Hand-over after the visit to the smallholding-equipment brand

They sell small feed augers, egg belts and seed conveyors to hobby farms and have everything made under contract. They want one worm gear motor for the whole range: right-angle, hollow output, 57 mm brushless motor, 24 V, 125 W, 30:1. Volume is 20,000 a year. They aim to pay 90 US dollars ex works.

Output: 100 rpm either way, 7.8 N m rated, 20 N m peak when a belt jams. A chain can pull 1,080 N sideways at the output face. Nothing hangs from the output. Full load runs half the time, in still air up to 40 °C, in dusty, damp sheds, but nobody hoses it.

It must drop into machines built for size-030 worm reducers:
- output axis 40 mm above the base, motor axis 30 mm above that
- 14 H8 bore, 63 mm long, with a 5 mm keyway, 16.3 mm across
- on both sides a 55 h8 spigot and four M6 holes on a 65 mm circle
- M6 fixings on 54 x 44 mm in the base

Motor and gearbox meet on a NEMA 23 face (38.1 mm pilot, four M5 on a 47.14 mm square), 55 mm from the output axis. Dealers must be able to change the motor without losing the oil.

Limits: 195 mm long along the motor and 2.5 kg, both without leads. Free play at the output under 1 degree. Their separate driver needs to know the output's position in steps of 1 degree or finer. They want room for their own rating plate and a warning label.

The maker is a mid-sized drives firm. It has presswork, welding, machining, grinding, spur-gear hobbing, heat treatment, coil winding, painting and assembly, but no worm hobs and no thread grinder. Regular suppliers cover forgings, castings, mouldings, extrusions, springs, sintered parts, rubber, circuit boards and catalogue parts.

**Design reasoning**

**What the loads come to**

At 30:1 the motor turns at 3,000 rpm. The standard 30 mm centres set the size of the gears. I give the wheel a 22.5 mm pitch radius and the worm 7.5 mm. The 20 N m peak then pushes the worm along its axis with 20 / 0.0225 = 890 N, in either direction.

The ratio can come from one start and 30 teeth or from two starts and 60. Both have the same lead, so they have the same efficiency, but the second halves the tooth pitch to 2.4 mm. I take one start, with an axial module of 1.5. The lead of 4.71 mm gives a lead-angle tangent of 0.1 at the pitch line. With a friction of 0.035 in polyglycol oil, the efficiency is (0.94 - 0.0035) / (0.94 + 0.35) = 0.73. I reckon with 0.70, because the flanks bear further out. With 0.04 N m lost in the seals, the motor must give 7.8 / (30 x 0.70) + 0.04 = 0.41 N m rated and about 1.0 N m at the peak. The worm may run backwards under load. Nothing hangs from the output, so I leave out a brake.

**Getting the wheel into a closed box**

A housing with a bolted side cover would take a larger wheel. It also needs a second casting, a joint to seal, more screws, and two output bearing seats in different pieces. The price decides against it. The housing is one piece, and the wheel goes in through the 47 mm bearing bore, so its outside stops at 46.4 mm.

The price also settles the wheel's make-up. Only the 12 mm wide rim is bronze, pressed on an iron hub with 0.06 mm of interference. That gives about 40 MPa on the seat and, at a friction of 0.12, some 80 N m of grip. Heat takes about a quarter of it, and a short knurl backs it up.

The hub runs in two 16005 bearings, 36.3 mm apart between centres. The chain's 1,080 N at the output face loads the nearer one with 1,080 x 49.65 / 36.3 = 1,480 N. The mesh at peak torque adds about 500 N. The static rating is about 4.7 kN. At rated torque, 1.7 kN against a dynamic 8 kN gives (8 / 1.7)³ = 104 million turns, or 17,000 hours.

The housing is die-cast A380. Iron would add about 0.5 kg x (7.2 / 2.7 - 1) = 0.8 kg and break the 2.5 kg limit. The die halves part along the output axis, and four slides form the ends, the top and the underside. That asks for 1.5 degrees of draft and 0.5 mm of stock on the machined faces. Fins round the drum help to shed the heat.

**Holding the worm**

Each 0.1 mm of end float in the worm is 0.25 degrees at the output, so the 1 degree limit calls for a bearing without float. A 6201 at the closed end takes the thrust both ways, with shims and circlips on both rings. The 61904 at the motor end floats by 0.3 mm each way. Over the 57 mm between them, aluminium outgrows steel by about 0.04 mm when the oil is 65 K warmer, which would load two fixed bearings against each other.

A plain worm shaft with a jaw coupling would be the usual joint to the motor. The input seal ends 48.5 mm from the output axis, so a 30 mm coupling behind it puts the motor face near 79 mm and the length at 200 mm. That is over the limit and misses the required 55 mm. Instead the motor's 9 mm shaft enters a socket in the worm, inside the bearing and seal. A 3 mm key carries the peak torque at about 17 MPa.

The 30 mm seal seat lies outboard of the 37 mm bearing, so it needs a piece of its own. This is the adapter, a die casting that also carries the NEMA 23 face. Its four screws are separate from the motor's, so the oil stays in when the motor comes off. A notch in the underside lets out any oil that passes the seal. The seal's lip runs at 3.1 m/s in hot oil, so it is FKM. A vent plug opens at 0.15 bar, because sealed air warmed from 20 to 85 °C would reach about 0.22 bar.

The worm is case-hardened 16MnCr5. Without a thread grinder, its journals are ground true to the hardened thread and its flanks are lapped. Without a worm hob, the wheel's gaps are milled one by one.

**A motor that goes together from one end**

The motor has twelve slots, eight poles and a stack of 40 mm. Clamping a bare stack between two deep caps would save a piece, but leaves the edges of the sheets to rust in a damp shed. I put the stack in an extruded, bored shell between two die-cast caps. Four M3 tie screws hold the three together.

Each coil has 11 turns of 0.85 mm wire. I estimate 0.061 N m per ampere warm, so the winding generates 0.061 x 314 = 19 V at full speed. Fourteen turns would generate 24 V and leave nothing to drive current.

The magnets are glued to a sintered core. At 3,000 rpm each pulls outward with 0.0027 kg x 0.0128 m x 314² = 3.4 N on 170 mm² of glue, so I leave out a sleeve. Heat strains the glue more, with about 7 MPa when the rotor warms by 80 K; its hot strength must be proven before release.

Three Hall sensors give 24 steps a motor turn, or 720 an output turn. That is 0.5 degrees, so no encoder is needed. Their board is a ring on the rear insulator. Its 20 mm hole lets the 19 mm rear bearing through, so the finished rotor slides in from the front. A 26 mm bearing like the front one would have to be pressed on with the rotor already inside the motor.

Three phase leads and five sensor leads leave through one grommet in the rear cap and end in two keyed plugs. No cable enters the gearbox.

**Order of building**

The far circlip and shim go in first, then the hub with rim and bearings, as far as that shim, which centres the wheel on the worm. The worm is screwed into mesh from the motor end, and its thrust bearing is fitted from the closed end. Output seals, adapter, oil and plug follow. The motor is built apart and slid into the worm's socket, and four M5 screws fix it. The plate, the label and the lead plugs follow. The finished unit is run in, drained and refilled, since there is no sump for bronze dust.

**Check against the brief**

- Speed, 100 rpm: not yet shown. The motor generates 19 V, and 6.8 A through about 0.4 ohm takes 3 V more, out of 24 V. The 2 V left rest on an estimated constant, which must be measured, along with the driver's loss. If they fall short, the coils need ten turns. At peak torque it runs slower.
- Rated 7.8 N m: to be tested. There is no margin. At a friction of 0.05 the efficiency falls to about 0.63, and the motor must give 0.45 N m, more than it can give warm, so the stack must then grow. Even 0.41 N m is 129 W, and the buyer must be asked to allow more than 125 W.
- Peak 20 N m: to be tested. I estimate 400 MPa on the flanks, where the bronze bears 520 MPa. The driver must limit the current to about 17 A.
- Side load, 1,080 N: met in the bearings and the hub, with 2.0 kN on the nearer bearing at peak torque and 15 MPa in the hub, where notched ductile iron bears about 120 in fatigue. The housing and its feet are to be tested.
- Half-time duty at 40 °C: to be tested. I expect oil at about 85 °C. It is not rated for continuous full load.
- Length: met, 176 mm.
- Mass: met on an estimate of 2.1 kg.
- Free play: to be tested. The mesh has 0.12 mm, or 0.3 degrees. With bearing play I expect 0.6, and 0.8 at worst.
- Position: met for the steps, at 0.5 degrees. They are counted from a start point that the machine must give, and the free play comes on top.
- Size-030 and NEMA 23 faces: met as drawn, with the 14 x 63 mm bore, 55 mm spigots, 54 x 44 mm feet and 38.1 mm pilot. A replacement motor also needs a 9 mm shaft with a 3 mm key.
- Motor change without oil loss: met.
- Dust and damp: to be tested. The gearbox is sealed, while the motor is only closed by its caps and grommet.
- Plate and label: met, with a 31 x 23 mm plate on the end and a 28 mm label on the end cap.
- Price: not costed, so the 90 dollars stay open. The one-piece housing, the narrow bronze rim and the die castings serve it. Milling the rim, at an estimated 13 minutes each, works against it, and a worm hob is the first saving to look at. For 20,000 a year it takes 4,300 machine hours, which the maker must confirm.

The unit's centre of mass lies just beyond the feet, so it must be bolted down.

design.py (build123d, millimetres) builds the pieces and their assembly, and ends with product, the parts list, where each made piece names the folder of its shop programs. Its other words: bodies: what moves as one, the first standing still; joins: how the copies of a body hold; joints: a tree, each at 0 in the pose drawn; flexible: thin and springy; couples: gears, screws, belts and cables; cables: drawn only; order: each copy with the way it comes from, and how far; show: about six seconds of the product at work; stands: false if it is held, hung or bolted down; mounted: what a wall, door or bench holds; set: formed after fitting; in_place: wound, tied or threaded where it sits; carries: the load of its use; yearly: how many are made in a year; spec: the ratings, loads, sizes and flows of such a product; drives: what moves each axis; tools: tool points with their payload; tolerances: datums, sizes and fits that matter, by piece. Part 1 of 2:

FILE: design.py
"""Right-angle worm gear motor: a size-030 reducer, 30:1, with a 57 mm brushless motor of 24 V and 125 W."""

import math
from functools import cache

from build123d import *


# ---- Axes
CENTRES = 30
FOOT = 40  # output axis to the base
END = 40  # output axis to each end face
TOP = 57  # output axis to the top face
WORM_Z = FOOT + CENTRES
MOTOR_FACE = 55  # output axis to the motor's flange

# ---- Housing, about the output axis
DRAFT = 1.5
STOCK = 0.5  # left on the faces that are machined
PAD_Y, RAIL_Y, RAIL_IN_Y = 28, 27, 16
RAIL_X, RAIL_TOP, RAIL_BOTTOM = 39.2, 56.5, 39
FRAME = 5.5  # wall of the two frames
PAD_X, PAD_HIGH, PAD_CORNER = 21, 19.5, 3
RAIL_EDGE, PAD_EDGE, BLEND, LUG_BLEND = 0.7, 0.7, 0.6, 1.5  # radii of cast edges and corners
TRAY_Y, WEB_Y, CHANNEL_Y = 15.3, 12.5, 10
SLOT_W, SLOT_Y, SLOT_X = 6.5, 22, 27  # size-030 fixings, 54 x 44
SLOT_LOW, SLOT_HIGH = -27, 44
GROOVE_Y, GROOVE_W, GROOVE_DEEP = 22, 5.2, 2
END_WALL_IN, END_WALL_OUT = 34, 36.2
CROSS_RIB_IN, CROSS_RIB_OUT, CENTRE_WEB = 28, 29.6, 1.6
WINDOW_X, WINDOW_Z, WINDOW_W, WINDOW_H = 14, -30.2, 8.4, 4
FIN_YS, FIN_X, FIN_BOTTOM, FIN_CORNER = (3.3, 10), 34.5, 35, 4
FIN_ROOT, FIN_TIP = 2.5, 1.2
TOP_FINS = [(11, 3.3, 55), (9.5, 9.5, 53)]  # from x, y, up to z
RIB_T, RIB_EDGE = 1.9, 0.85
STAY_Z, STAY_Y = -14.5, 14.2
RIBS = [(-11.5, 11.5, 42, 19), (-35, -13, 34, 20.5), (13, 27, 34, 20), (-35, -20.5, 26.3, 20.5), (15, 27, 26.3, 20)]  # from x, to x, z, out to y
LEDGE_Y, LEDGE_H, LEDGE_T, PLATE_Z = 9.7, 25, 3.6, -7
DRUM_R, DRUM_MID_R, DRUM_BLEND, DRUM_BLEND_X = 28.3, 26.5, 1.2, 18.6
TUNNEL_R, END_BARREL_R, MOTOR_BARREL_R = 15, 19, 21
END_BARREL_X, MOTOR_BARREL_X = -17.5, 22.5
BOSS_R, BOSS_X, ADAPTER_BOSS_AT = 4.6, 26, 21.8  # the adapter's bosses end below the rails and the mounting pads
SPIGOT_D, SPIGOT_Y, LUG_Y = 55, 31.5, 29  # size-030 output flange: 55 h8, 4 x M6 on 65
LUG_PCD, LUG_END, LUG_ROOT_W, LUG_TIP_W, LUG_CORNER = 65, 38, 17, 11.4, 5
LUG_THREAD, LUG_DRILL = 11, 15
END_PCD, END_ANGLES = 43, (90, 210, 330)
END_THREAD, END_DRILL = 8, 10
ADAPTER_PCD, ADAPTER_ANGLES = 45, (0, 90, 180, 270)
ADAPTER_THREAD, ADAPTER_DRILL = 10, 11.5
PLUG_Z, PLUG_BOSS_R, PLUG_PAD, PLUG_PAD_Z = 51.5, 7, 8, 46
PLUG_HEX, PLUG_HEAD, PLUG_WASHER = 12, 3.5, 1
PLUG_L, PLUG_VENT = 10, 1.5
LEAD_IN = 0.5
BORE_D, BORE_LAND, BORE_RELIEF_D, BORE_CHAMFER = 14, 21, 15, 1  # output: 14 H8 with a DIN 6885 keyway, 16.3 across
KEYWAY_W, KEYWAY_TO, KEYWAY_ANGLE = 5, 9.3, 135
OUT_SEAL, OUT_SEAL_Y = (25, 47, 7), 24.2  # DIN 3760
END_CAP_W = 7

# ---- Bearings, clips and the input seal (bore, outside, width), and where they sit
OUT_BEARING = (25, 47, 8)  # 16005
END_BEARING, END_BEARING_X = (12, 32, 10), -31  # 6201
IN_BEARING, IN_BEARING_X = (20, 37, 9), 26.5  # 61904
FRONT_BEARING, FRONT_BEARING_Z = (10, 26, 8), 1.5  # 6000, from the motor's flange
REAR_BEARING, REAR_BEARING_Z = (8, 19, 6), 71.5  # 698: it passes the Hall board on the finished rotor
IN_SEAL, IN_SEAL_Z = (20, 30, 7), 1.5  # DIN 3760
SEAL_PRESS = 0.25  # a seal's rubber coat is this much over its bore
FLOAT = 0.3  # end float of the 61904, each way
SHIM = 0.3  # picked from 0.1 to 0.5 at assembly, so that no ring has end play
BALL_PLAY = 0.02  # between a ball and its inner track
SHAFT_FIT, MOTOR_FIT = 0.01, 0.006  # k5: journals are this much over the bearings' bores
HUB_D, JOURNAL_D, SLEEVE_D = (bearing[0] + SHAFT_FIT for bearing in (OUT_BEARING, END_BEARING, IN_BEARING))
FRONT_D, REAR_D = (bearing[0] + MOTOR_FIT for bearing in (FRONT_BEARING, REAR_BEARING))
OUT_CLIP = (49.5, 1.75, 1.85)  # groove diameter, clip, groove width: DIN 472 47
END_CLIP = (33.7, 1.2, 1.3)  # DIN 472 32
JOURNAL_CLIP = (11.5, 1.0, 1.1)  # DIN 471 12
SOCKET_CLIP = (19, 1.2, 1.3)  # DIN 471 20
OUT_CLIP_Y, END_CLIP_X = OUT_SEAL_Y - OUT_CLIP[1], END_BEARING_X - SHIM  # each clip bears on its groove's outer flank, and the output seals stop on theirs
OUT_BEARING_Y = OUT_CLIP_Y - SHIM - OUT_BEARING[2]
OUT_GROOVE_Y = OUT_CLIP_Y + OUT_CLIP[1] - OUT_CLIP[2]
END_GROOVE_X, JOURNAL_GROOVE_X = END_CLIP_X - END_CLIP[1], END_CLIP_X - JOURNAL_CLIP[1]
END_CAP_X = END_GROOVE_X - END_CAP_W  # the end cap stops on its clip too
END_SEAT_X = END_BEARING_X + END_BEARING[2]
SUPPORT_RING = (12.1, 18, 1.2)  # DIN 988, between the 6201 and the worm's shoulder
SHOULDER_X = END_SEAT_X + SUPPORT_RING[2]
IN_SEAT_X = IN_BEARING_X - FLOAT
SOCKET_CLIP_X = IN_BEARING_X + IN_BEARING[2]

# ---- Worm and wheel
MODULE, TEETH, PRESSURE_ANGLE = 1.5, 30, 20  # in the worm's axial section; one start, right hand
BACKLASH = 0.12  # 0.3 degrees at the output; all of it comes off the steel worm
LEAD, WHEEL_PITCH_R = math.pi * MODULE, TEETH * MODULE / 2
WORM_TIP_D, WHEEL_TIP_D, THROAT_D, TIP_CLEARANCE = 18.7, 46.4, 45.8, 0.3  # the wheel passes the 47 mm bearing bore
THROAT_R = CENTRES - THROAT_D / 2  # about the worm's axis
WORM_ROOT_D = 2 * (THROAT_R - TIP_CLEARANCE)
ROOT_ROUND, CROWN = 0.8, 0.015  # the wheel's roots are fully round, and its flanks are eased toward both faces
WORM_START, THREAD_END, NECK_END, COLLAR_X, WORM_END = -33.5, 11.5, 20.5, 24, 49
THREAD_START = -THREAD_END - LEAD
NECK_D, COLLAR_D, CENTRE_HOLE, SOCKET_DRILL = 13.4, 23, 1.5, 8.3  # the neck passes the wheel's throat when the worm is screwed in
SOCKET_D, SOCKET_FLOOR, SOCKET_RELIEF = 9, 27.5, (12.2, 3)  # 9 H7 with a DIN 6885 keyway, 10.4 across
SOCKET_KEY_W, SOCKET_KEY_TO = 3, 5.9
RIM_W, RIM_BORE, RIM_PRESS, RIM_CHAMFER = 12, 31, 0.06, 0.5
RIM_KNURL = (0, 4.5)  # a straight knurl on the seat, near the collar, carries the torque when the oil is hot
HUB_SHOULDER_D, HUB_COLLAR_D, HUB_COLLAR_W = 29, 34, 2.5

# ---- Adapter, from the housing's end face
ADAPTER_W, ADAPTER_CORNER, ADAPTER_PLATE_Z = 60, 4.5, 6
ADAPTER_L = MOTOR_FACE - END
ADAPTER_NECK_R, ADAPTER_NECK_Z, ADAPTER_CONE_R = 24.8, 1.8, (27, 28.5)
ADAPTER_SPIGOT_D, ADAPTER_SPIGOT_L = 36.95, END - SOCKET_CLIP_X - FLOAT
ADAPTER_THROAT_D, ADAPTER_RELIEF_D, ADAPTER_RELIEF_Z = 26, 31, -2
ADAPTER_SEAT_Z, ADAPTER_SEAT_D = 7.5, 10  # under the screw heads
O_RING, O_GROOVE_D, O_GROOVE_W, O_GROOVE_Z = (34, 1.5), 34.6, 2, -2.1
DRAIN_W, DRAIN_DEEP = 3, 1.5
PILOT_D, PILOT_DEEP, MOTOR_HOLES = 38.1, 6, 47.14  # NEMA 23 face

# ---- Motor case, from the motor's flange
MOTOR_W, NOTCH, NOTCH_EDGE, FLANGE_CORNER = 57, 19, 2, 3.5
FLANGE_T, FLANGE_HOLE, FRONT_L, SHELL_L, REAR_L = 5, 5.5, 12, 58, 11
MOTOR_SCREW_L = FLANGE_T + ADAPTER_L - ADAPTER_PLATE_Z  # the tips lie flush in the adapter
CAP_DRAFT, CAP_STOCK, SEAM, REAR_EDGE = 1, 0.4, 0.25, 1
MOTOR_PILOT_D, PILOT_L, SHAFT_HOLE, CAP_ROOM_R = 38.05, 1.6, 11, 23.8
TIE_X, TIE_Y, TIE_HOLE, TIE_NICK_W, TIE_NICK_DEEP, TIE_L = 15.5, 25.4, 3.4, 6.4, 3, 75
SHELL_RAW_D, SHELL_BORE, SHELL_STEP_D, SHELL_LEAD_IN = 50.4, 52, 51.2, 0.3
CAP_SPIGOT_L, CAP_PLAY, CAP_FLOOR = 2, 0.05, 3
WAVE_WASHER, WAVE_GAP, WAVE_PRESS = (13.2, 18.8, 0.2), 1, 0.2  # the gap is the washer's working height
WAVE_BAND = 0.05  # plus or minus, on each length that sets the gap
GROMMET_W, GROMMET_DEEP, GROMMET_IN, GROMMET_LIP, GROMMET_SQUEEZE = 13, 7, 25, 1.6, 0.7  # on the far side
SHELL_X = MOTOR_FACE + FRONT_L
REAR_X = SHELL_X + SHELL_L

# ---- Stator, rotor and board
SLOTS, POLES = 12, 8
SHEET, SHEETS, STACK_X = 0.5, 80, 74
STACK_L = SHEET * SHEETS
STATOR_D, STATOR_BORE, TOOTH_W, SLOT_MOUTH = 51.94, 29, 3.4, 2.2
SHOE_TIP, SHOE_ROOT, SLOT_FLOOR, SLOT_CORNER = 15.3, 15.8, 23.7, 0.6
CLOCK_ANGLE, CLOCK_W, CLOCK_R, CLOCK_PLAY = 30, 3, 27, 0.1  # a lug on the stator runs in a groove of the shell, and turns the leads to the grommet
INSULATOR_D, INSULATOR_T, GUARD_H, GUARD_T = 50.4, 1.2, 4.5, 1.1
LINER_T, LINER_PLAY, LINER_L = 0.25, 0.02, STACK_L + 2 * INSULATOR_T
COIL_IN, COIL_OUT, COIL_PLAY, WIRE_D, TURNS = 16.4, 22, 0.1, 0.85, 11  # layers of 6 and 5 turns
COIL_WINDOW = TOOTH_W + 2 * (LINER_T + LINER_PLAY)
NEEDLE_LANE = 1.8  # stays free between two coils for the winder
POST_R, POST_D, POST_H, PEG_D, PEG_HEAD = 23.6, 2.6, 6.5, 1.4, (2.6, 0.5)
POST_ANGLES = (60, 150, 300)  # the board fits its posts one way only
HALL_ANGLES = (180, 300, 60)  # sensors A, B and C stand over a tooth of V, W and U, as a driver's 120 degree table needs
ROTOR_D, CORE_L, CORE_SEAT_D, CORE_PRESS = 28, 44, 11, 0.01
CORE_KNURL_L, CORE_KNURL_PRESS = 12, 0.08  # a straight knurl carries the torque, and the ground seat centres the core
MAGNET_W, MAGNET_T, MAGNET_CROWN_R = 7.8, 2.5, 7  # the crown widens the air gap toward each edge: cogging is 0.02 N m at most
MAGNET_ROWS, MAGNET_L = 2, 21.9
GLUE = 0.15  # toughened acrylic with spacer beads; with the short magnets it takes 7 MPa when the rotor warms by 80 K
CORE_FLAT, CORE_RIB_R, CORE_RIB_W, CORE_CHAMFER = ROTOR_D / 2 - MAGNET_T - GLUE, 12.7, 1.4, 0.3
SHAFT_D, SHAFT_OUT, SHAFT_COLLAR_D, SHAFT_TAIL_D = 8.98, 25, 12.4, 10.5
KEY_W, KEY_L, KEY_Z, KEYSEAT_DEEP = 3, 14, -15.5, 1.8  # DIN 6885 A
BOARD_D, BOARD_BORE, BOARD_T, HALL_R = 50.6, 20, 1.6, 13
BOARD_X = STACK_X + STACK_L + POST_H + BOARD_T
PHASE_LEAD_D, HALL_LEAD_D = 1.8, 1.1  # AWG 18 and AWG 26
PHASE_ROW, HALL_ROW = 4.8, 1.8  # rows of the grommet, from the rear seam
PHASE_LANDS = [(15.4, 3.2 * k) for k in (-1, 0, 1)]
HALL_LANDS = [(21.5, 2.2 * k) for k in range(-2, 3)]
LAND_R, START_ANGLES = 18.5, (-30, 0, 30)
PHASE_HOLE, HALL_HOLE, WIRE_HOLE, PEG_HOLE = 1.5, 0.8, 1.1, 1.7  # the phase and Hall holes take stranded, tinned lead ends
PHASE_PITCH, PHASE_PLUG, HALL_PITCH, HALL_PLUG = 3.5, (15, 12, 5.6), 2.5, (7.8, 14.8, 5)
PHASE_PLUG_AT, HALL_PLUG_AT = (8, 62, 0), (8, 44, 0)  # leads of up to a metre are drawn short, and end behind the gearbox

# ---- Plate and label, left blank
PLATE_W, PLATE_H, PLATE_T, PLATE_CORNER = 31, 23, 0.46, 2
LABEL_D, LABEL_T = 28, 0.2


# ---- Sketches and places that several pieces share
SIDES = (-1, 1)
STANDING, HANGING = (Align.CENTER, Align.CENTER, Align.MIN), (Align.CENTER, Align.CENTER, Align.MAX)


def tan(degrees):
    return math.tan(math.radians(degrees))


def polar(r, degrees):
    return r * math.cos(math.radians(degrees)), r * math.sin(math.radians(degrees))


def turned(corners, degrees):
    return [(*polar(math.hypot(x, y), degrees + math.degrees(math.atan2(y, x))), *radius) for x, y, *radius in corners]


def outline(points, plane=Plane.XZ):
    """A polygon on a plane; a third number rounds that corner. On XZ the points are (radius, z) of a turned piece."""
    with BuildSketch(plane) as sketch:
        with BuildLine():
            Polyline([p[:2] for p in points], close=True)
        make_face()
        for x, y, radius in (p for p in points if len(p) > 2 and p[2]):
            fillet(sketch.vertices().sort_by_distance((x, y, 0))[0], radius)
    return sketch.sketch


def panel(plane, u0, u1, v0, v1, radius):
    return outline([(u0, v0, radius), (u1, v0, radius), (u1, v1, radius), (u0, v1, radius)], plane)


def tongue(plane, at, radius, length, angle, flare=DRAFT):
    """A round end at `at`, with flanks that run off toward `angle` and widen by the draft."""
    tip, root = polar(radius, 90 + flare), radius / math.cos(math.radians(flare)) + length * tan(flare)
    with BuildSketch() as flat:
        with BuildLine():
            ThreePointArc(tip, (-radius, 0), (tip[0], -tip[1]))
            Polyline((tip[0], -tip[1]), (length, -root), (length, root), tip)
        make_face()
    return plane * Pos(*at) * Rot(0, 0, angle) * flat.sketch


def drafted(sketch, amount, angle):
    """A prism that narrows by that angle as it leaves its sketch."""
    way = sketch.faces()[0].normal_at() * math.copysign(1, amount)
    with BuildPart() as prism:
        extrude(sketch, amount=amount)
        draft([face for face in prism.faces() if abs(face.normal_at().dot(way)) < 0.5], Plane(sketch.faces()[0].center(), z_dir=way), angle)
    return prism.part


def drilled(d, depth, thread_d=None, thread_depth=0, through=False):
    """A hole that goes down from z = 0, countersunk, with its thread plain at the major diameter."""
    mouth = (thread_d or d) / 2
    points = [(0, 1), (mouth + 0.3, 1), (mouth + 0.3, 0), (mouth, -0.3)]
    if thread_d:
        points += [(mouth, -thread_depth)] + ([] if through else [(d / 2, -thread_depth)])
    points += [(0, -thread_depth)] if through else [(d / 2, -depth), (0, -depth - d / 2 * tan(20))]
    with BuildPart() as hole:
        revolve(outline(points), Axis.Z)
    return hole.part


def core_pin(d, depth):
    """The tapered lead that is cast for a hole, down from z = 0."""
    with BuildPart() as pin:
        revolve(outline([(0, 1), (d / 2 + tan(3), 1), (d / 2 - depth * tan(3), -depth), (0, -depth)]), Axis.Z)
    return pin.part


def groove(d, z, width):
    """A groove of that floor diameter in a shaft, from z up."""
    with BuildPart() as ring:
        revolve(outline([(d / 2, z), (d / 2 + 1.5, z), (d / 2 + 1.5, z + width), (d / 2, z + width)]), Axis.Z)
    return ring.part


def keyway(width, to, z):
    return outline([(0, -width / 2), (to, -width / 2), (to, width / 2), (0, width / 2)], Plane.XY.offset(z))


def skim(profile, reach):
    """What is turned off a casting: all that lies beyond the profile, as far as `reach` along z."""
    (r0, z0), (r1, _) = profile[0], profile[-1]
    with BuildPart() as chips:
        revolve(outline([*profile, (r1, z0 + reach), (r0, z0 + reach)]), Axis.Z)
    return chips.part


def pocket_bore(profile):
    with BuildPart() as bore:
        revolve(outline([(0, profile[0][1]), *profile, (0, profile[-1][1])]), Axis.Z)
    return bore.part


def both_sides(shapes):
    return [*shapes, *(shape.mirror(Plane.XZ) for shape in shapes)]


def across(x):
    """The plane square to the worm at x, in the housing: its axes are y and z."""
    return Plane.YZ.offset(x)


WORM_PLANE = Plane.XY.offset(CENTRES)  # (x, radius) of what is round about the worm
WORM_AXIS = Axis((0, 0, CENTRES), (1, 0, 0))
LUG_PLACES = [Plane((x, side * LUG_Y, z), z_dir=(0, side, 0)).location for side in SIDES for x, z in (polar(LUG_PCD / 2, a) for a in range(0, 360, 90))]
END_PLACES = [Plane((-END, y, CENTRES + z), z_dir=(-1, 0, 0)).location for y, z in (polar(END_PCD / 2, a) for a in END_ANGLES)]
ADAPTER_HOLES = [polar(ADAPTER_PCD / 2, a) for a in ADAPTER_ANGLES]
ADAPTER_PLACES = [Plane((END, y, CENTRES + z), z_dir=(1, 0, 0)).location for y, z in ADAPTER_HOLES]
CORNERS = [(1, 1), (-1, 1), (-1, -1), (1, -1)]
MOTOR_SCREWS = [(u * MOTOR_HOLES / 2, v * MOTOR_HOLES / 2) for u, v in CORNERS]
TIES = [(u * TIE_X, v * TIE_Y) for u, v in CORNERS]


# ---- Housing: one die casting. The halves part along y; four slides form the ends, the top and the underside.
@cache
def top_pockets():
    """The hollows between the top rails, end walls and cross ribs; a web splits the one at the closed end."""
    with BuildPart() as pockets:
        closed_end = [(-END_WALL_IN, -CROSS_RIB_OUT, *sorted((side * CENTRE_WEB / 2, side * RAIL_IN_Y))) for side in SIDES]
        for edges in (*closed_end, (-CROSS_RIB_IN, CROSS_RIB_IN, -RAIL_IN_Y, RAIL_IN_Y), (CROSS_RIB_OUT, END_WALL_IN, -RAIL_IN_Y, RAIL_IN_Y)):
            add(drafted(panel(Plane.XY.offset(TOP + 1), *edges, 1), CENTRES + 2 - TOP, DRAFT))
    return pockets.part


@cache
def channel():
    """The finned channel round the wheel's drum, between the two webs."""
    flare = RAIL_IN_Y - CHANNEL_Y + 1
    with BuildPart() as room:
        extrude(panel(Plane.XZ, -END - 1, END + 1, -FOOT - 1, CENTRES - 8, 0.5), amount=RAIL_IN_Y, both=True)
        for side in SIDES:
            corners = [(-RAIL_X + 0.2, -RAIL_BOTTOM), (RAIL_X - 0.2, -RAIL_BOTTOM), (RAIL_X - 0.2, TOP), (-RAIL_X + 0.2, TOP)]
            add(drafted(outline(corners, Plane.XZ.offset(side * (RAIL_IN_Y + 0.5))), -side * flare, 45), mode=Mode.SUBTRACT)
        extrude(panel(Plane.XZ, -MOTOR_BARREL_X - 0.2, MOTOR_BARREL_X + 0.2, CENTRES - TUNNEL_R - 1.5, CENTRES, 0), amount=RAIL_IN_Y, both=True, mode=Mode.SUBTRACT)
    return room.part


@cache
def foot_slots():
    """The seven open slots of the near frame."""
    with BuildPart() as slots:
        for x, z in ((-END, SLOT_LOW), (-END, SLOT_HIGH), (END, SLOT_LOW)):
            extrude(tongue(across(x), (-SLOT_Y, z), SLOT_W / 2, 7, 180), amount=FRAME + 1, both=True)
        for x in (-SLOT_X, SLOT_X):
            for z in (-FOOT, TOP):
                extrude(tongue(Plane.XY.offset(z), (x, -SLOT_Y), SLOT_W / 2, 7, -90), amount=FRAME + 1, both=True)
    return slots.part


@cache
def windows():
    """The two air windows in the near web."""
    with BuildPart() as openings:
        for x in (-WINDOW_X, WINDOW_X):
            mouth = panel(Plane.XZ.offset(RAIL_IN_Y - 1), x - WINDOW_W / 2, x + WINDOW_W / 2, WINDOW_Z - WINDOW_H / 2, WINDOW_Z + WINDOW_H / 2, 1.2)
            add(drafted(mouth, CHANNEL_Y - 2.2 - RAIL_IN_Y + 1, 2 * DRAFT))
    return openings.part


def fin(y):
    """A cooling fin round the lower half of the drum, thinning toward its edge."""
    with BuildPart() as blade:
        far = FIN_X * math.sqrt(2)
        revolve(outline([(DRUM_MID_R - 1, y - FIN_ROOT / 2), (far, y - FIN_TIP / 2), (far, y + FIN_TIP / 2), (DRUM_MID_R - 1, y + FIN_ROOT / 2)], Plane.XY), Axis.Y)
        half = [(FIN_X - FIN_CORNER, -FIN_BOTTOM), (FIN_X, FIN_CORNER - FIN_BOTTOM), (FIN_X, CENTRES - 10)]
        extrude(outline(half + [(-x, z) for x, z in half[::-1]]), amount=RAIL_IN_Y, both=True, mode=Mode.INTERSECT)
    return blade.part


def screw_boss(x0, x1, r, bearing):
    """A boss along the worm, with a rounded inner end at x1, and flanks that run back to the barrel the way the die draws."""
    y, z = polar(r, bearing)
    at, angle = (y, CENTRES + z), bearing + 180 if abs(y) < 1 else 180 * (y > 0)
    with BuildPart() as boss:
        extrude(tongue(across(x0), at, BOSS_R, 7, angle, 2 * DRAFT), amount=x1 - x0)
        way, (dy, dz) = math.copysign(1, x1 - x0), polar(tan(2 * DRAFT), angle)
        split(bisect_by=Plane((x1 - way * 0.6, *at), z_dir=(way, -dy, -dz)), keep=Keep.BOTTOM)
        nose = boss.faces().sort_by(Axis.X)[-1 if way > 0 else 0]
        fillet(nose.edges(), 1.4)
    return boss.part


def barrel_rib(x0, x1, z, y):
    with BuildPart() as rib:
        extrude(outline([(x0 - 0.6, -6), (x0, -y, 1.5), (x1, -y, 1.5), (x1 + 0.6, -6)], Plane.XY.offset(z)), amount=RIB_T, both=True)
        extrude(tongue(across(0), (RIB_EDGE - 0.05 - y, z), RIB_EDGE, y, 0), amount=END, both=True, mode=Mode.INTERSECT)
    return rib.part


def stays():
    """A low rib on the web, from the drum to each end of the near frame."""
    with BuildPart() as ribs:
        extrude(tongue(across(0), (RIB_EDGE - STAY_Y, STAY_Z), RIB_EDGE, STAY_Y - WEB_Y, 0), amount=END - FRAME, both=True)
    return ribs.part


def top_fin(way, x, y, z):
    inner, outer, root = way * x, way * (CROSS_RIB_IN + 0.8), CENTRES + 10
    with BuildPart() as blade:
        extrude(outline([(inner - way * 0.8, root), (inner, z, 2), (outer, z), (outer, root)]), amount=RAIL_IN_Y, both=True)
        extrude(tongue(across(0), (-y, z - 0.75), 0.7, z - root, -90), amount=END, both=True, mode=Mode.INTERSECT)
    return blade.part


def corner_pads():
    with BuildPart() as pads:
        for way, up in CORNERS:
            corners = [(PAD_X, PAD_HIGH), (END, PAD_HIGH), (END, PAD_CORNER), (END - PAD_CORNER, 0), (PAD_X, 0)]
            extrude(outline([(way * x, TOP - h if up > 0 else h - FOOT) for x, h in corners]), amount=PAD_Y, both=True)
        fillet(pads.edges(), PAD_EDGE)
    return pads.part


def tray():
    """The hollow inside the near frame, down to the web."""
    x, low, high, deep = END - FRAME, FRAME - FOOT, TOP - FRAME, PAD_Y + 1 - TRAY_Y
    with BuildPart() as hollow:
        add(drafted(panel(Plane.XZ.offset(PAD_Y + 1), -x, x, low, high, 1.2), -deep, DRAFT))
        lean = deep * tan(DRAFT) + 0.4
        add(drafted(outline([(lean - x, low + lean), (x - lean, low + lean), (x - lean, high - lean), (lean - x, high - lean)], Plane.XZ.offset(TRAY_Y)), WEB_Y - TRAY_Y, 45))
    return hollow.part


def output_drum():
    """The near bearing boss and its four lugs, blended into the tunnel and the web."""
    face, root = SPIGOT_Y + STOCK, WEB_Y - 1
    lug = [(DRUM_MID_R - 3, -LUG_ROOT_W / 2), (LUG_END, -LUG_TIP_W / 2, LUG_CORNER), (LUG_END, LUG_TIP_W / 2, LUG_CORNER), (DRUM_MID_R - 3, LUG_ROOT_W / 2)]
    with BuildPart() as drum:
        revolve(outline([(0, -root), (DRUM_R, -root), (SPIGOT_D / 2 + 0.3, -face), (0, -face)], Plane.XY), Axis.Y)
        for angle in range(0, 360, 90):
            add(drafted(outline(lug, Plane.XZ.offset(root).rotated((0, angle, 0))), LUG_Y + STOCK - root, DRAFT))
        fillet([edge for edge in drum.edges() if DRUM_MID_R < math.hypot(edge.center().X, edge.center().Z) < DRUM_R + 0.5 and edge.bounding_box().size.Y > 10], LUG_BLEND)
        with Locations((0, 0, CENTRES)):
            Cylinder(TUNNEL_R - 0.05, 2 * DRUM_BLEND_X, rotation=(0, 90, 0))
        fillet([edge for edge in drum.edges(Select.NEW) if edge.center().Y < -root - 0.5 and abs(edge.center().X) < DRUM_BLEND_X - 0.1], DRUM_BLEND)
        split(bisect_by=Plane.XZ.offset(root), keep=Keep.TOP)
        revolve(outline([(DRUM_R - 1, -root), (DRUM_R + 1.4, -root), (DRUM_R + 1.4, 0.1 - WEB_Y), (DRUM_R - 0.1, -0.1 - WEB_Y, 1.3), (DRUM_R - 0.3, -2 - WEB_Y)], Plane.XY), Axis.Y)
    return drum.part


def rail_hollows():
    """The recesses round the worm's ends, and a groove in each rail of the near frame."""
    y0, y1 = -GROOVE_Y - GROOVE_W / 2, -GROOVE_Y + GROOVE_W / 2
    with BuildPart() as hollows:
        for way in SIDES:
            add(drafted(panel(across(way * (END + 1)), -RAIL_IN_Y - 0.2, RAIL_IN_Y + 0.2, CENTRES + 5, TOP + 2, 1), -way * (END + 1 - END_WALL_OUT), 3 * DRAFT))
            add(drafted(panel(across(way * (RAIL_X + 0.1)), y0, y1, PAD_HIGH - FOOT + 1, TOP - PAD_HIGH - 0.5, 1), -way * GROOVE_DEEP, 15))
        for z, way in ((RAIL_TOP + 0.1, -1), (-RAIL_BOTTOM - 0.1, 1)):
            add(drafted(panel(Plane.XY.offset(z), 1 - PAD_X, PAD_X - 1, y0, y1, 1), way * GROOVE_DEEP, 15))
    return hollows.part


def plate_ledge():
    """A shelf at the top and the bottom of the rating plate, and a narrow land between them."""
    half = [(-RAIL_IN_Y - 1.5, LEDGE_H / 2), (-LEDGE_Y, LEDGE_H / 2, 0.8), (-LEDGE_Y, LEDGE_H / 2 - LEDGE_T, 0.8), (LEDGE_T / 2 - RAIL_IN_Y, LEDGE_H / 2 - LEDGE_T, 0.8)]
    shelves = outline([(y, PLATE_Z + z, *r) for y, z, *r in half] + [(y, PLATE_Z - z, *r) for y, z, *r in half[::-1]], across(2 - FIN_X))
    return drafted(shelves, FIN_X - 2 - RAIL_X, 2 * DRAFT)


def worm_barrels():
    """The tunnel and its two bearing barrels, with screw bosses, ribs, top fins and the boss for the oil plug."""
    profile = [(-END, 0), (-END, END_BARREL_R), (END_BARREL_X - 2.2, END_BARREL_R + 0.4, 2), (END_BARREL_X, TUNNEL_R, 1), (MOTOR_BARREL_X - 0.5, TUNNEL_R, 1),
               (MOTOR_BARREL_X, MOTOR_BARREL_R + 0.4, 2.5), (END + STOCK, MOTOR_BARREL_R), (END + STOCK, 0)]
    end_bosses = [screw_boss(-END, -BOSS_X - 1, END_PCD / 2, angle) for angle in END_ANGLES]
    motor_bosses = [screw_boss(END + STOCK, BOSS_X - 0.6, ADAPTER_BOSS_AT, angle) for angle in ADAPTER_ANGLES[:3]]
    motor_bosses += [screw_boss(END + STOCK, BOSS_X - 4.5, ADAPTER_PCD / 2, ADAPTER_ANGLES[3])]  # the lowest runs into the drum
    ribs, fins = [barrel_rib(*rib) for rib in RIBS], [top_fin(way, *fin) for way in SIDES for fin in TOP_FINS]
    with BuildPart() as plug_boss:
        add(drafted(panel(Plane.XY.offset(CENTRES + 11), -PLUG_PAD, PLUG_PAD, -PLUG_PAD, PLUG_PAD, 1.5), PLUG_PAD_Z - CENTRES - 11, DRAFT))
        fillet(plug_boss.faces().sort_by(Axis.Z)[-1].edges(), 0.4)
        revolve(outline([(0, PLUG_PAD_Z), (PLUG_BOSS_R + 0.3, PLUG_PAD_Z), (PLUG_BOSS_R, PLUG_Z + STOCK), (0, PLUG_Z + STOCK)]), Axis.Z)
    with BuildPart() as barrels:
        revolve(outline(profile, WORM_PLANE), WORM_AXIS)
        for feature in (*both_sides(ribs[:1]), end_bosses[0], *motor_bosses):
            add(feature)
            fillet([edge for edge in barrels.edges(Select.NEW) if abs(edge.center().X) < END], BLEND)
        add([plug_boss.part, *end_bosses[1:], *both_sides(ribs[1:] + fins)])
    return barrels.part


@cache
def housing_body():
    """The outside as cast: the near half, mirrored."""
    corner = PAD_CORNER + 2
    rails = [(RAIL_X - corner, -RAIL_BOTTOM), (RAIL_X, corner - RAIL_BOTTOM), (RAIL_X, RAIL_TOP - corner), (RAIL_X - corner, RAIL_TOP)]
    with BuildPart() as body:
        extrude(outline(rails + [(-x, z) for x, z in rails[::-1]]), amount=RAIL_Y, both=True)
        fillet(body.faces().sort_by(Axis.Y)[0].edges(), RAIL_EDGE)
        add(corner_pads())
        split(bisect_by=Plane.XZ, keep=Keep.TOP)
        add([tray(), top_pockets()], mode=Mode.SUBTRACT)
        add([output_drum(), stays()])
        add([channel(), rail_hollows(), foot_slots()], mode=Mode.SUBTRACT)
        revolve(outline([(0, 0), (DRUM_MID_R, 0), (DRUM_MID_R, 0.5 - WEB_Y), (0, 0.5 - WEB_Y)], Plane.XY), Axis.Y)
        add([fin(-y) for y in FIN_YS])
        add(windows(), mode=Mode.SUBTRACT)
        add(plate_ledge())
        mirror(about=Plane.XZ)
        add(worm_barrels())
    return body.part


@cache
def wheel_core():
    with BuildPart() as core:
        r, y = OUT_BEARING[1] / 2, SPIGOT_Y + 1
        revolve(outline([(0, -y), (r - 0.2, -y), (r - 0.7, 0), (r - 0.2, y), (0, y)], Plane.XY), Axis.Y)
    return core.part


@cache
def worm_core():
    """Both bearing seats with their stock, and the tunnel between them"""
    a, b = END_BEARING[1] / 2, IN_BEARING[1] / 2
    with BuildPart() as core:
        revolve(outline([(-END - 1, 0), (-END - 1, a - 0.25), (END_SEAT_X - STOCK, a - 0.75), (END_SEAT_X - STOCK, 12.5), (0, 12), (IN_SEAT_X - 1.2, 12.6), (IN_SEAT_X - 1.2, b - 3.3),
                         (IN_SEAT_X + STOCK, b - 3), (IN_SEAT_X + STOCK, b - 0.7), (END + 1, b - 0.25), (END + 1, 0)], WORM_PLANE), WORM_AXIS)
    return core.part


def make_housing():
    bore, spigot, clip = OUT_BEARING[1] / 2, SPIGOT_D / 2, OUT_CLIP[0] / 2
    end, end_clip, inlet = END_BEARING[1] / 2, END_CLIP[0] / 2, IN_BEARING[1] / 2
    with BuildPart() as bores:
        # output bore, circlip grooves, spigots and lug faces
        half = [(bore, OUT_GROOVE_Y), (clip, OUT_GROOVE_Y), (clip, OUT_GROOVE_Y + OUT_CLIP[2]), (bore, OUT_GROOVE_Y + OUT_CLIP[2]), (bore, SPIGOT_Y - LEAD_IN), (bore + LEAD_IN, SPIGOT_Y),
                (spigot - LEAD_IN, SPIGOT_Y), (spigot, SPIGOT_Y - LEAD_IN), (spigot, LUG_Y), (END - 1, LUG_Y), (END - 1, SPIGOT_Y + 2), (0, SPIGOT_Y + 2)]
        revolve(outline(half + [(r, -y) for r, y in half[::-1]], Plane.XY), Axis.Y)
        # seat of the 6201 and the end cap
        revolve(outline([(-END - 1, 0), (-END - 1, end + LEAD_IN), (-END, end + LEAD_IN), (LEAD_IN - END, end), (END_GROOVE_X, end), (END_GROOVE_X, end_clip),
                         (END_GROOVE_X + END_CLIP[2], end_clip), (END_GROOVE_X + END_CLIP[2], end), (END_SEAT_X, end), (END_SEAT_X, 0)], WORM_PLANE), WORM_AXIS)
        # seat of the 61904, and the face for the adapter
        revolve(outline([(IN_SEAT_X, 0), (IN_SEAT_X, inlet), (END - LEAD_IN, inlet), (END, inlet + LEAD_IN), (END, CENTRES), (END + 1, CENTRES), (END + 1, 0)], WORM_PLANE), WORM_AXIS)
        # seat of the oil plug
        with Locations((0, 0, PLUG_Z)):
            Cylinder(PLUG_BOSS_R + 0.5, 1, align=STANDING)
    with BuildPart() as holes:
        with Locations(*LUG_PLACES):
            add(drilled(5, LUG_DRILL, 6, LUG_THREAD))
        with Locations(*END_PLACES):
            add(drilled(4.2, END_DRILL, 5, END_THREAD))
        with Locations(*ADAPTER_PLACES):
            add(drilled(4.2, ADAPTER_DRILL, 5, ADAPTER_THREAD))
        with Locations((0, 0, PLUG_Z)):
            add(drilled(7, 0, 8, 12, through=True))
    with BuildPart() as housing:
        add(housing_body())
        add([wheel_core(), worm_core(), bores.part, holes.part], mode=Mode.SUBTRACT)
    return housing.part


# ---- Adapter
def adapter_pocket():
    """One of four lightening pockets in the motor face"""
    wall, rib = ADAPTER_W / 2 - 3, ADAPTER_SEAT_D / 2 + 2.5
    with BuildSketch() as pocket:
        with Locations((rib, rib)):
            Rectangle(wall - rib, wall - rib, align=(Align.MIN, Align.MIN))
        Circle(PILOT_D / 2 + 2.5, mode=Mode.SUBTRACT)
        with Locations(MOTOR_SCREWS[0]):
            Circle(5.4, mode=Mode.SUBTRACT)
        fillet(pocket.vertices(), 1)
    return drafted(Pos(0, 0, ADAPTER_L + 1) * pocket.sketch, ADAPTER_PLATE_Z + 1.5 - ADAPTER_L, 2 * DRAFT)


def adapter_drain():
    """Oil that passes the input seal runs out here, under the lowest screw, and not into the motor"""
    return drafted(panel(Plane.XY.offset(ADAPTER_L + 1), -DRAIN_W / 2, DRAIN_W / 2, -ADAPTER_W / 2 - 2, -ADAPTER_PCD / 2, 0), -DRAIN_DEEP - 1, 2 * DRAFT)


@cache
def adapter_outside():
    top, spigot = ADAPTER_L + STOCK, ADAPTER_SPIGOT_D / 2 + STOCK
    with BuildPart() as outside:
        half = ADAPTER_W / 2 + 0.1
        add(drafted(panel(Plane.XY.offset(top), -half, half, -half, half, ADAPTER_CORNER), ADAPTER_PLATE_Z - top, CAP_DRAFT))
        fillet(outside.faces().sort_by(Axis.Z)[0].edges(), 0.6)
        revolve(outline([(0, -ADAPTER_SPIGOT_L - STOCK), (spigot - 0.1, -ADAPTER_SPIGOT_L - STOCK), (spigot + 0.1, -STOCK), (ADAPTER_NECK_R, -STOCK), (ADAPTER_NECK_R + 0.1, ADAPTER_NECK_Z),
                         (ADAPTER_CONE_R[0], ADAPTER_NECK_Z, 1.2), (ADAPTER_CONE_R[1], ADAPTER_PLATE_Z), (0, ADAPTER_PLATE_Z)]), Axis.Z)
        for angle in range(0, 360, 90):
            lug = tongue(Plane.XY.offset(ADAPTER_NECK_Z + 1.5), polar(ADAPTER_PCD / 2, angle), BOSS_R - 0.6, 1, angle + 180)
            add(drafted(lug, -ADAPTER_NECK_Z - 1.5 - STOCK, DRAFT))
    return outside.part


@cache
def adapter_casting():
    top, floor, pilot, seal = ADAPTER_L + 1, ADAPTER_L - PILOT_DEEP, PILOT_D / 2, IN_SEAL[1] / 2
    with BuildPart() as casting:
        add(adapter_outside())
        revolve(outline([(0, top), (pilot - 0.3, top), (pilot - 0.7, floor + STOCK), (seal - 0.3, floor + STOCK), (seal - 0.7, IN_SEAL_Z + STOCK), (ADAPTER_THROAT_D / 2 - 0.3, IN_SEAL_Z + STOCK),
                         (ADAPTER_THROAT_D / 2 - 0.5, ADAPTER_RELIEF_Z), (ADAPTER_RELIEF_D / 2 - 0.2, ADAPTER_RELIEF_Z), (ADAPTER_RELIEF_D / 2, -ADAPTER_SPIGOT_L - 1), (0, -ADAPTER_SPIGOT_L - 1)]), Axis.Z, mode=Mode.SUBTRACT)
        with PolarLocations(0, 4):
            add(adapter_pocket(), mode=Mode.SUBTRACT)
        add(adapter_drain(), mode=Mode.SUBTRACT)
        with Locations(*[(x, y, top) for x, y in ADAPTER_HOLES]):
            Cone(ADAPTER_SEAT_D / 2, ADAPTER_SEAT_D / 2 + 0.5, top - ADAPTER_SEAT_Z, align=HANGING, mode=Mode.SUBTRACT)
        with Locations(*[(x, y, ADAPTER_SEAT_Z) for x, y in ADAPTER_HOLES]):
            add(core_pin(5, ADAPTER_SEAT_Z + STOCK), mode=Mode.SUBTRACT)
        with Locations(*[(x, y, ADAPTER_L) for x, y in MOTOR_SCREWS]):
            add(core_pin(3.8, ADAPTER_L - ADAPTER_PLATE_Z), mode=Mode.SUBTRACT)
    return casting.part


ADAPTER_BORE = [(PILOT_D / 2 + LEAD_IN, ADAPTER_L), (PILOT_D / 2, ADAPTER_L - LEAD_IN), (PILOT_D / 2, ADAPTER_L - PILOT_DEEP), (IN_SEAL[1] / 2 + LEAD_IN, ADAPTER_L - PILOT_DEEP),
                (IN_SEAL[1] / 2, ADAPTER_L - PILOT_DEEP - LEAD_IN), (IN_SEAL[1] / 2, IN_SEAL_Z), (ADAPTER_THROAT_D / 2, IN_SEAL_Z), (ADAPTER_THROAT_D / 2, ADAPTER_RELIEF_Z - 0.5)]
ADAPTER_SPIGOT = [(ADAPTER_SPIGOT_D / 2 - 0.4, -ADAPTER_SPIGOT_L), (ADAPTER_SPIGOT_D / 2, 0.4 - ADAPTER_SPIGOT_L), (ADAPTER_SPIGOT_D / 2, 0), (ADAPTER_CONE_R[1], 0)]


def make_adapter():
    with BuildPart() as adapter:
        add(adapter_casting())
        revolve(outline([(0, ADAPTER_L + 1), (ADAPTER_W, ADAPTER_L + 1), (ADAPTER_W, ADAPTER_L), *ADAPTER_BORE, (0, ADAPTER_BORE[-1][1])]), Axis.Z, mode=Mode.SUBTRACT)
        revolve(outline([(0, -ADAPTER_SPIGOT_L), *ADAPTER_SPIGOT, (ADAPTER_CONE_R[1], -ADAPTER_SPIGOT_L - 1), (0, -ADAPTER_SPIGOT_L - 1)]), Axis.Z, mode=Mode.SUBTRACT)
        add(groove(O_GROOVE_D, O_GROOVE_Z - O_GROOVE_W / 2, O_GROOVE_W), mode=Mode.SUBTRACT)
        with Locations(*[(x, y, ADAPTER_SEAT_Z + 1) for x, y in ADAPTER_HOLES]):
            Hole(5.5 / 2, ADAPTER_SEAT_Z + 1.5)
        with Locations(*[(x, y, ADAPTER_L) for x, y in MOTOR_SCREWS]):
            add(drilled(4.2, 0, 5, ADAPTER_L - ADAPTER_PLATE_Z + 0.5, through=True), mode=Mode.SUBTRACT)
    return adapter.part


# ---- Worm and wheel
WORM_JOURNAL = [(JOURNAL_D / 2 - LEAD_IN, WORM_START), (JOURNAL_D / 2, WORM_START + LEAD_IN), (JOURNAL_D / 2, SHOULDER_X), (NECK_D / 2, SHOULDER_X)]
WORM_NOSE = [(NECK_D / 2, -THREAD_END - 2), (WORM_TIP_D / 2, 2 - THREAD_END)]
WORM_NECK = [(WORM_TIP_D / 2, THREAD_END - 2), (NECK_D / 2, THREAD_END + 2), (NECK_D / 2, NECK_END), (COLLAR_D / 2, COLLAR_X)]
WORM_SOCKET = [(COLLAR_D / 2, IN_BEARING_X), (SLEEVE_D / 2, IN_BEARING_X), (SLEEVE_D / 2, WORM_END - 1), (SLEEVE_D / 2 - LEAD_IN, WORM_END)]


def thread_half(r):
    """Half the thickness of a thread without backlash, at that radius; the round of the wheel's root just meets its tip."""
    return ROOT_ROUND * math.cos(math.radians(PRESSURE_ANGLE)) + (WORM_TIP_D / 2 - r) * tan(PRESSURE_ANGLE)


def gap_half(r):
    """Half the width of the worm's gap at that radius."""
    return LEAD / 2 - thread_half(r) + BACKLASH / 2


def worm_gap():
    """One turn of the thread's gap; it passes under the axis at z = 0."""
    root, out, z = WORM_ROOT_D / 2, WORM_TIP_D / 2 + 0.5, LEAD / 4
    with BuildPart() as gap:
        sweep(outline([(root, z - gap_half(root)), (out, z - gap_half(out)), (out, z + gap_half(out)), (root, z + gap_half(root))]),
              path=Edge.make_helix(LEAD, LEAD, CENTRES - WHEEL_PITCH_R, center=(0, 0, z)), is_frenet=True)
    return gap.part


def make_worm_shaft():
    """There is no thread grinder: the hardened flanks are lapped, and the journals are ground true to them"""
    relief_d, relief_l = SOCKET_RELIEF
    socket = [(SOCKET_D / 2 + LEAD_IN, WORM_END), (SOCKET_D / 2, WORM_END - LEAD_IN), (SOCKET_D / 2, SOCKET_FLOOR + relief_l), (relief_d / 2, SOCKET_FLOOR + relief_l),
              (relief_d / 2, SOCKET_FLOOR), (SOCKET_DRILL / 2, SOCKET_FLOOR), (SOCKET_DRILL / 2, SOCKET_FLOOR - 1), (0, SOCKET_FLOOR - 1 - SOCKET_DRILL / 2 * tan(20))]
    with BuildPart() as worm:
        revolve(outline([(0, THREAD_START), (NECK_D / 2, THREAD_START), *WORM_NOSE, *WORM_NECK, *WORM_SOCKET, *socket]), Axis.Z)
        gap = worm_gap()
        for turn in range(math.floor(THREAD_START / LEAD), math.ceil(THREAD_END / LEAD)):
            add(Pos(0, 0, turn * LEAD) * gap, mode=Mode.SUBTRACT)
        revolve(outline([(0, WORM_START + CENTRE_HOLE), (CENTRE_HOLE, WORM_START), *WORM_JOURNAL, (NECK_D / 2, THREAD_START), (0, THREAD_START)]), Axis.Z)
        add(groove(JOURNAL_CLIP[0], JOURNAL_GROOVE_X, JOURNAL_CLIP[2]), mode=Mode.SUBTRACT)
        add(groove(SOCKET_CLIP[0], SOCKET_CLIP_X, SOCKET_CLIP[2]), mode=Mode.SUBTRACT)
        extrude(keyway(SOCKET_KEY_W, SOCKET_KEY_TO, WORM_END), amount=SOCKET_FLOOR + 1 - WORM_END, mode=Mode.SUBTRACT)
    return worm.part


def flank_point(z, side, depth):
    """The point of the wheel's gap on +x that the thread touches as it rolls through, z from the middle of the face.
    depth runs from 0, above the tips, down the flank to 1, and round the root to 2."""
    if depth <= 1:
        top = math.hypot(WORM_ROOT_D / 2 - TIP_CLEARANCE, z)
        r, lean = top + depth * (WORM_TIP_D / 2 - top), PRESSURE_ANGLE
        half = thread_half(r)
    else:
        lean = 90 - (90 - PRESSURE_ANGLE) * (2 - depth) * (0.3 + 0.7 * depth)
        half, rise = polar(ROOT_ROUND, lean)
        r = WORM_TIP_D / 2 + rise - polar(ROOT_ROUND, PRESSURE_ANGLE)[1]
    below = math.sqrt(r * r - z * z)
    along = MODULE / 2 * math.asin(z / r) + side * (half + CROWN * (2 * z / RIM_W) ** 2 * min(1, 2 - depth))
    slope = -side * tan(lean) * below / r - MODULE / 2 * z / r**2
    x = CENTRES - below
    y = (x - WHEEL_PITCH_R) / slope  # the flank's normal passes through the pitch point
    return Vector(x, y, z).rotate(Axis.Z, math.degrees((along - y) / WHEEL_PITCH_R))


def wheel_gap():
    """One gap, lofted across the face: it wraps the worm, which touches it along a line."""
    down = [k / 6 for k in range(7)]
    runs = [[(-1, d) for d in down], [(-1, 1 + d) for d in down[:-1]] + [(1, 2 - d) for d in down], [(1, d) for d in down[::-1]]]
    sections = []
    for z in ((RIM_W + 0.4) * k / 12 for k in range(-6, 7)):
        curves = [Edge.make_spline([flank_point(z, *at) for at in run], parameters=list(range(len(run)))) for run in runs]
        sections.append(Face(Wire([*curves, Edge.make_line(curves[-1] @ 1, curves[0] @ 0)])))
    with BuildPart() as gap:
        loft(sections)
    return gap.part


THROAT_HALF = math.sqrt(THROAT_R**2 - (CENTRES - WHEEL_TIP_D / 2) ** 2)


def make_wheel_rim():
    """A throated wheel. There is no worm hob, so its gaps are milled to the hobbed form; it is pressed on, not cast on"""
    bore, tip, z = RIM_BORE / 2, WHEEL_TIP_D / 2, RIM_W / 2
    half = [(bore, z - LEAD_IN), (bore + LEAD_IN, z), (tip - RIM_CHAMFER, z), (tip, z - RIM_CHAMFER)]
    gap = wheel_gap()
    with BuildPart() as rim:
        revolve(outline(half + [(r, -h) for r, h in half[::-1]]), Axis.Z)
        Torus(CENTRES, THROAT_R, mode=Mode.SUBTRACT)
        with PolarLocations(0, TEETH):
            add(gap, mode=Mode.SUBTRACT)
    return rim.part


HUB_L = 2 * SPIGOT_Y
HUB_END = [(HUB_D / 2 - LEAD_IN, SPIGOT_Y), (HUB_D / 2, SPIGOT_Y - 1), (HUB_D / 2, OUT_BEARING_Y), (HUB_SHOULDER_D / 2, OUT_BEARING_Y)]
HUB_COLLAR = [(HUB_SHOULDER_D / 2, RIM_W / 2 + HUB_COLLAR_W), (HUB_COLLAR_D / 2, RIM_W / 2 + HUB_COLLAR_W), (HUB_COLLAR_D / 2, RIM_W / 2)]
HUB_SEAT = [((RIM_BORE + RIM_PRESS) / 2, RIM_W / 2), ((RIM_BORE + RIM_PRESS) / 2, -RIM_W / 2), (HUB_SHOULDER_D / 2, -RIM_W / 2 - 2)]


def make_wheel_hub():
    land = SPIGOT_Y - BORE_LAND
    bore = [(BORE_D / 2 + BORE_CHAMFER, SPIGOT_Y), (BORE_D / 2, SPIGOT_Y - BORE_CHAMFER), (BORE_D / 2, land), (BORE_RELIEF_D / 2, land)]
    with BuildPart() as hub:
        revolve(outline([*HUB_END, *HUB_COLLAR, *HUB_SEAT, *((r, -z) for r, z in HUB_END[::-1] + bore), *bore[::-1]]), Axis.Z)
        extrude(keyway(KEYWAY_W, KEYWAY_TO, SPIGOT_Y), amount=-HUB_L, mode=Mode.SUBTRACT)
    return hub.part

# ---- Motor case
def motor_corners(grow=0.0):
    """The motor's section as (x, y, corner radius): square, with its corners relieved for the mounting screws."""
    side, notch = MOTOR_W / 2 + grow, NOTCH + grow
    corner = [(side, notch, NOTCH_EDGE), (notch, notch, MOTOR_HOLES / 2 - NOTCH), (notch, side, NOTCH_EDGE)]
    return [(u * x, v * y, r) for u, v in CORNERS for x, y, r in corner[::u * v]]


def cap_block(grow, length):
    """The motor's section from the parting line on, narrowing by the draft."""
    return drafted(outline(motor_corners(grow), Plane.XY.offset(-CAP_STOCK)), length + CAP_STOCK, CAP_DRAFT)


def cap_hollow(open_z, floor_z, boss_z, bearing):
    """The room inside a cap, round its bearing boss, with the bearing's pocket as cast; open toward the shell"""
    wall, boss, pocket = CAP_ROOM_R, bearing[1] / 2 + 2.6, bearing[1] / 2
    return [(wall, open_z), (wall - 0.6, floor_z, 1), (boss + 0.4, floor_z, 1), (boss, boss_z), (pocket - 0.3, boss_z)]


FRONT_SEAT_END = FRONT_BEARING_Z + FRONT_BEARING[2]
FRONT_SPIGOT_D, REAR_SPIGOT_D = SHELL_BORE - CAP_PLAY, SHELL_STEP_D - CAP_PLAY
REAR_SEAT_Z = REAR_BEARING_Z - FRONT_L - SHELL_L
REAR_FLOOR_Z = REAR_SEAT_Z + REAR_BEARING[2] + WAVE_GAP


@cache
def front_cap_outside():
    grow, side, top = FRONT_L * tan(CAP_DRAFT), MOTOR_W / 2, FRONT_L + CAP_SPIGOT_L
    with BuildPart() as outside:
        add(drafted(panel(Plane.XY.offset(-CAP_STOCK), -side - grow, side + grow, -side - grow, side + grow, FLANGE_CORNER), FLANGE_T + CAP_STOCK, CAP_DRAFT))
        add(cap_block(grow, FRONT_L + CAP_STOCK))
        pilot, spigot = PILOT_D / 2 + CAP_STOCK, FRONT_SPIGOT_D / 2 + CAP_STOCK
        revolve(outline([(0, -PILOT_L - CAP_STOCK), (pilot - 0.1, -PILOT_L - CAP_STOCK), (pilot, 0), (spigot, FRONT_L), (spigot - 0.1, top), (0, top)]), Axis.Z)
    return outside.part


def tie_nicks():
    """Room for the tie screws' heads, open to the top and the underside."""
    return [drafted(tongue(Plane.XY.offset(-1), (x, y), TIE_NICK_W / 2, 5, math.copysign(90, y)), TIE_NICK_DEEP + 1, 2 * DRAFT) for x, y in TIES]


@cache
def front_cap_casting():
    pocket = FRONT_BEARING[1] / 2
    with BuildPart() as casting:
        add(front_cap_outside())
        top = FRONT_L + CAP_SPIGOT_L + 1
        revolve(outline([(0, top), *cap_hollow(top, CAP_FLOOR, FRONT_SEAT_END, FRONT_BEARING), (pocket - 0.7, FRONT_BEARING_Z + CAP_STOCK), (pocket - 3, FRONT_BEARING_Z + CAP_STOCK),
                         (pocket - 3.1, FRONT_BEARING_Z - 0.6), (SHAFT_HOLE / 2 + 0.1, FRONT_BEARING_Z - 0.6), (SHAFT_HOLE / 2, -PILOT_L - 1), (0, -PILOT_L - 1)]), Axis.Z, mode=Mode.SUBTRACT)
        add(tie_nicks(), mode=Mode.SUBTRACT)
    return casting.part


FRONT_INSIDE = [(CAP_ROOM_R - 1, FRONT_L + CAP_SPIGOT_L), (FRONT_SPIGOT_D / 2 - 0.3, FRONT_L + CAP_SPIGOT_L), (FRONT_SPIGOT_D / 2, FRONT_L + CAP_SPIGOT_L - 0.3), (FRONT_SPIGOT_D / 2, FRONT_L), (MOTOR_W * 0.65, FRONT_L)]
FRONT_SEAT = [(FRONT_BEARING[1] / 2 + LEAD_IN, FRONT_SEAT_END), (FRONT_BEARING[1] / 2, FRONT_SEAT_END - LEAD_IN), (FRONT_BEARING[1] / 2, FRONT_BEARING_Z), (FRONT_BEARING[1] / 2 - 3.5, FRONT_BEARING_Z)]
FRONT_PILOT = [(SHAFT_HOLE / 2 - 1, -PILOT_L), (MOTOR_PILOT_D / 2 - 0.3, -PILOT_L), (MOTOR_PILOT_D / 2, 0.3 - PILOT_L), (MOTOR_PILOT_D / 2, 0), (MOTOR_W * 0.72, 0)]


def make_front_cap():
    with BuildPart() as cap:
        add(front_cap_casting())
        add([skim(FRONT_INSIDE, 4), skim(FRONT_PILOT, -4), pocket_bore(FRONT_SEAT)], mode=Mode.SUBTRACT)
        with Locations(*[(x, y, FLANGE_T) for x, y in MOTOR_SCREWS]):
            Hole(FLANGE_HOLE / 2, FLANGE_T)
        with Locations(*[(x, y, FRONT_L) for x, y in TIES]):
            Hole(TIE_HOLE / 2, FRONT_L - TIE_NICK_DEEP + 0.5)
    return cap.part


@cache
def rear_cap_outside():
    with BuildPart() as outside:
        add(cap_block(0, REAR_L))
        fillet(outside.faces().sort_by(Axis.Z)[-1].edges(), REAR_EDGE)
        spigot = REAR_SPIGOT_D / 2 + CAP_STOCK
        revolve(outline([(0, -CAP_SPIGOT_L), (spigot - 0.1, -CAP_SPIGOT_L), (spigot, 0), (0, 0)]), Axis.Z)
    return outside.part


def grommet_notch():
    mouth = -CAP_SPIGOT_L - 1
    return drafted(panel(Plane.XY.offset(mouth), CAP_ROOM_R - 3, MOTOR_W / 2 + 2, -GROMMET_W / 2, GROMMET_W / 2, 0), GROMMET_DEEP - mouth, 2 * DRAFT)


@cache
def rear_cap_casting():
    pocket, mouth = REAR_BEARING[1] / 2, -CAP_SPIGOT_L - 1
    with BuildPart() as casting:
        add(rear_cap_outside())
        revolve(outline([(0, mouth), *cap_hollow(mouth, REAR_L - CAP_FLOOR, REAR_SEAT_Z, REAR_BEARING), (pocket - 0.7, REAR_FLOOR_Z - CAP_STOCK), (pocket - 3, REAR_FLOOR_Z - CAP_STOCK),
                         (pocket - 3.1, REAR_FLOOR_Z + 0.6), (0, REAR_FLOOR_Z + 0.6)]), Axis.Z, mode=Mode.SUBTRACT)
        add(grommet_notch(), mode=Mode.SUBTRACT)
    return casting.part


REAR_INSIDE = [(CAP_ROOM_R - 1, -CAP_SPIGOT_L), (REAR_SPIGOT_D / 2 - 0.3, -CAP_SPIGOT_L), (REAR_SPIGOT_D / 2, 0.3 - CAP_SPIGOT_L), (REAR_SPIGOT_D / 2, 0), (MOTOR_W * 0.65, 0)]
REAR_SEAT = [(REAR_BEARING[1] / 2 + LEAD_IN, REAR_SEAT_Z), (REAR_BEARING[1] / 2, REAR_SEAT_Z + LEAD_IN), (REAR_BEARING[1] / 2, REAR_FLOOR_Z), (REAR_BEARING[1] / 2 - 3.5, REAR_FLOOR_Z)]


def make_rear_cap():
    with BuildPart() as cap:
        add(rear_cap_casting())
        add([skim(REAR_INSIDE, -4), pocket_bore(REAR_SEAT)], mode=Mode.SUBTRACT)
        with Locations(*[Plane((x, y, 0), z_dir=(0, 0, -1)).location for x, y in TIES]):
            add(drilled(2.5, 0, 3, REAR_L + 1, through=True), mode=Mode.SUBTRACT)
    return cap.part


STATOR_SEAT_Z = STACK_X + STACK_L - SHELL_X
SHELL_INSIDE = [(SHELL_BORE / 2 + SHELL_LEAD_IN, 0), (SHELL_BORE / 2, SHELL_LEAD_IN), (SHELL_BORE / 2, STATOR_SEAT_Z), (SHELL_STEP_D / 2, STATOR_SEAT_Z),
                (SHELL_STEP_D / 2, SHELL_L - SHELL_LEAD_IN), (SHELL_STEP_D / 2 + SHELL_LEAD_IN, SHELL_L)]


def clock_corners(play=0.0):
    """The stator's lug as (x, y, corner radius), or with play the shell's groove for it."""
    root, tip, half = SLOT_FLOOR + 0.5, CLOCK_R + 3 * play, CLOCK_W / 2 + play
    return turned([(root, -half), (tip, -half, 0.5), (tip, half, 0.5), (root, half)], CLOCK_ANGLE)


def make_motor_shell():
    with BuildPart() as shell:
        extrude(outline(motor_corners(), Plane.XY), amount=SHELL_L)
        chamfer([edge for k in (0, -1) for edge in shell.faces().sort_by(Axis.Z)[k].edges()], SEAM)
        revolve(outline([(0, 0), *SHELL_INSIDE, (0, SHELL_L)]), Axis.Z, mode=Mode.SUBTRACT)
        extrude(outline(clock_corners(CLOCK_PLAY), Plane.XY), amount=SHELL_L, mode=Mode.SUBTRACT)
        with Locations(*[(x, y, SHELL_L) for x, y in TIES]):
            Hole(TIE_HOLE / 2)
    return shell.part


# ---- Stator
SLOT_ANGLES = [(k + 0.5) * 360 / SLOTS for k in range(SLOTS)]
TOOTH_ANGLES = [k * 360 / SLOTS for k in range(SLOTS)]


def slot_half(u, inset=0.0):
    """Half the width of a slot at u along its middle, inside a lining of that thickness."""
    return u * tan(180 / SLOTS) - (TOOTH_W / 2 + inset) / math.cos(math.pi / SLOTS)


def slot_corners():
    half = [(STATOR_BORE / 2 - 1, SLOT_MOUTH / 2), (SHOE_TIP, SLOT_MOUTH / 2), (SHOE_ROOT, slot_half(SHOE_ROOT)), (SLOT_FLOOR, slot_half(SLOT_FLOOR), SLOT_CORNER)]
    return [(u, -v, *r) for u, v, *r in half] + half[::-1]
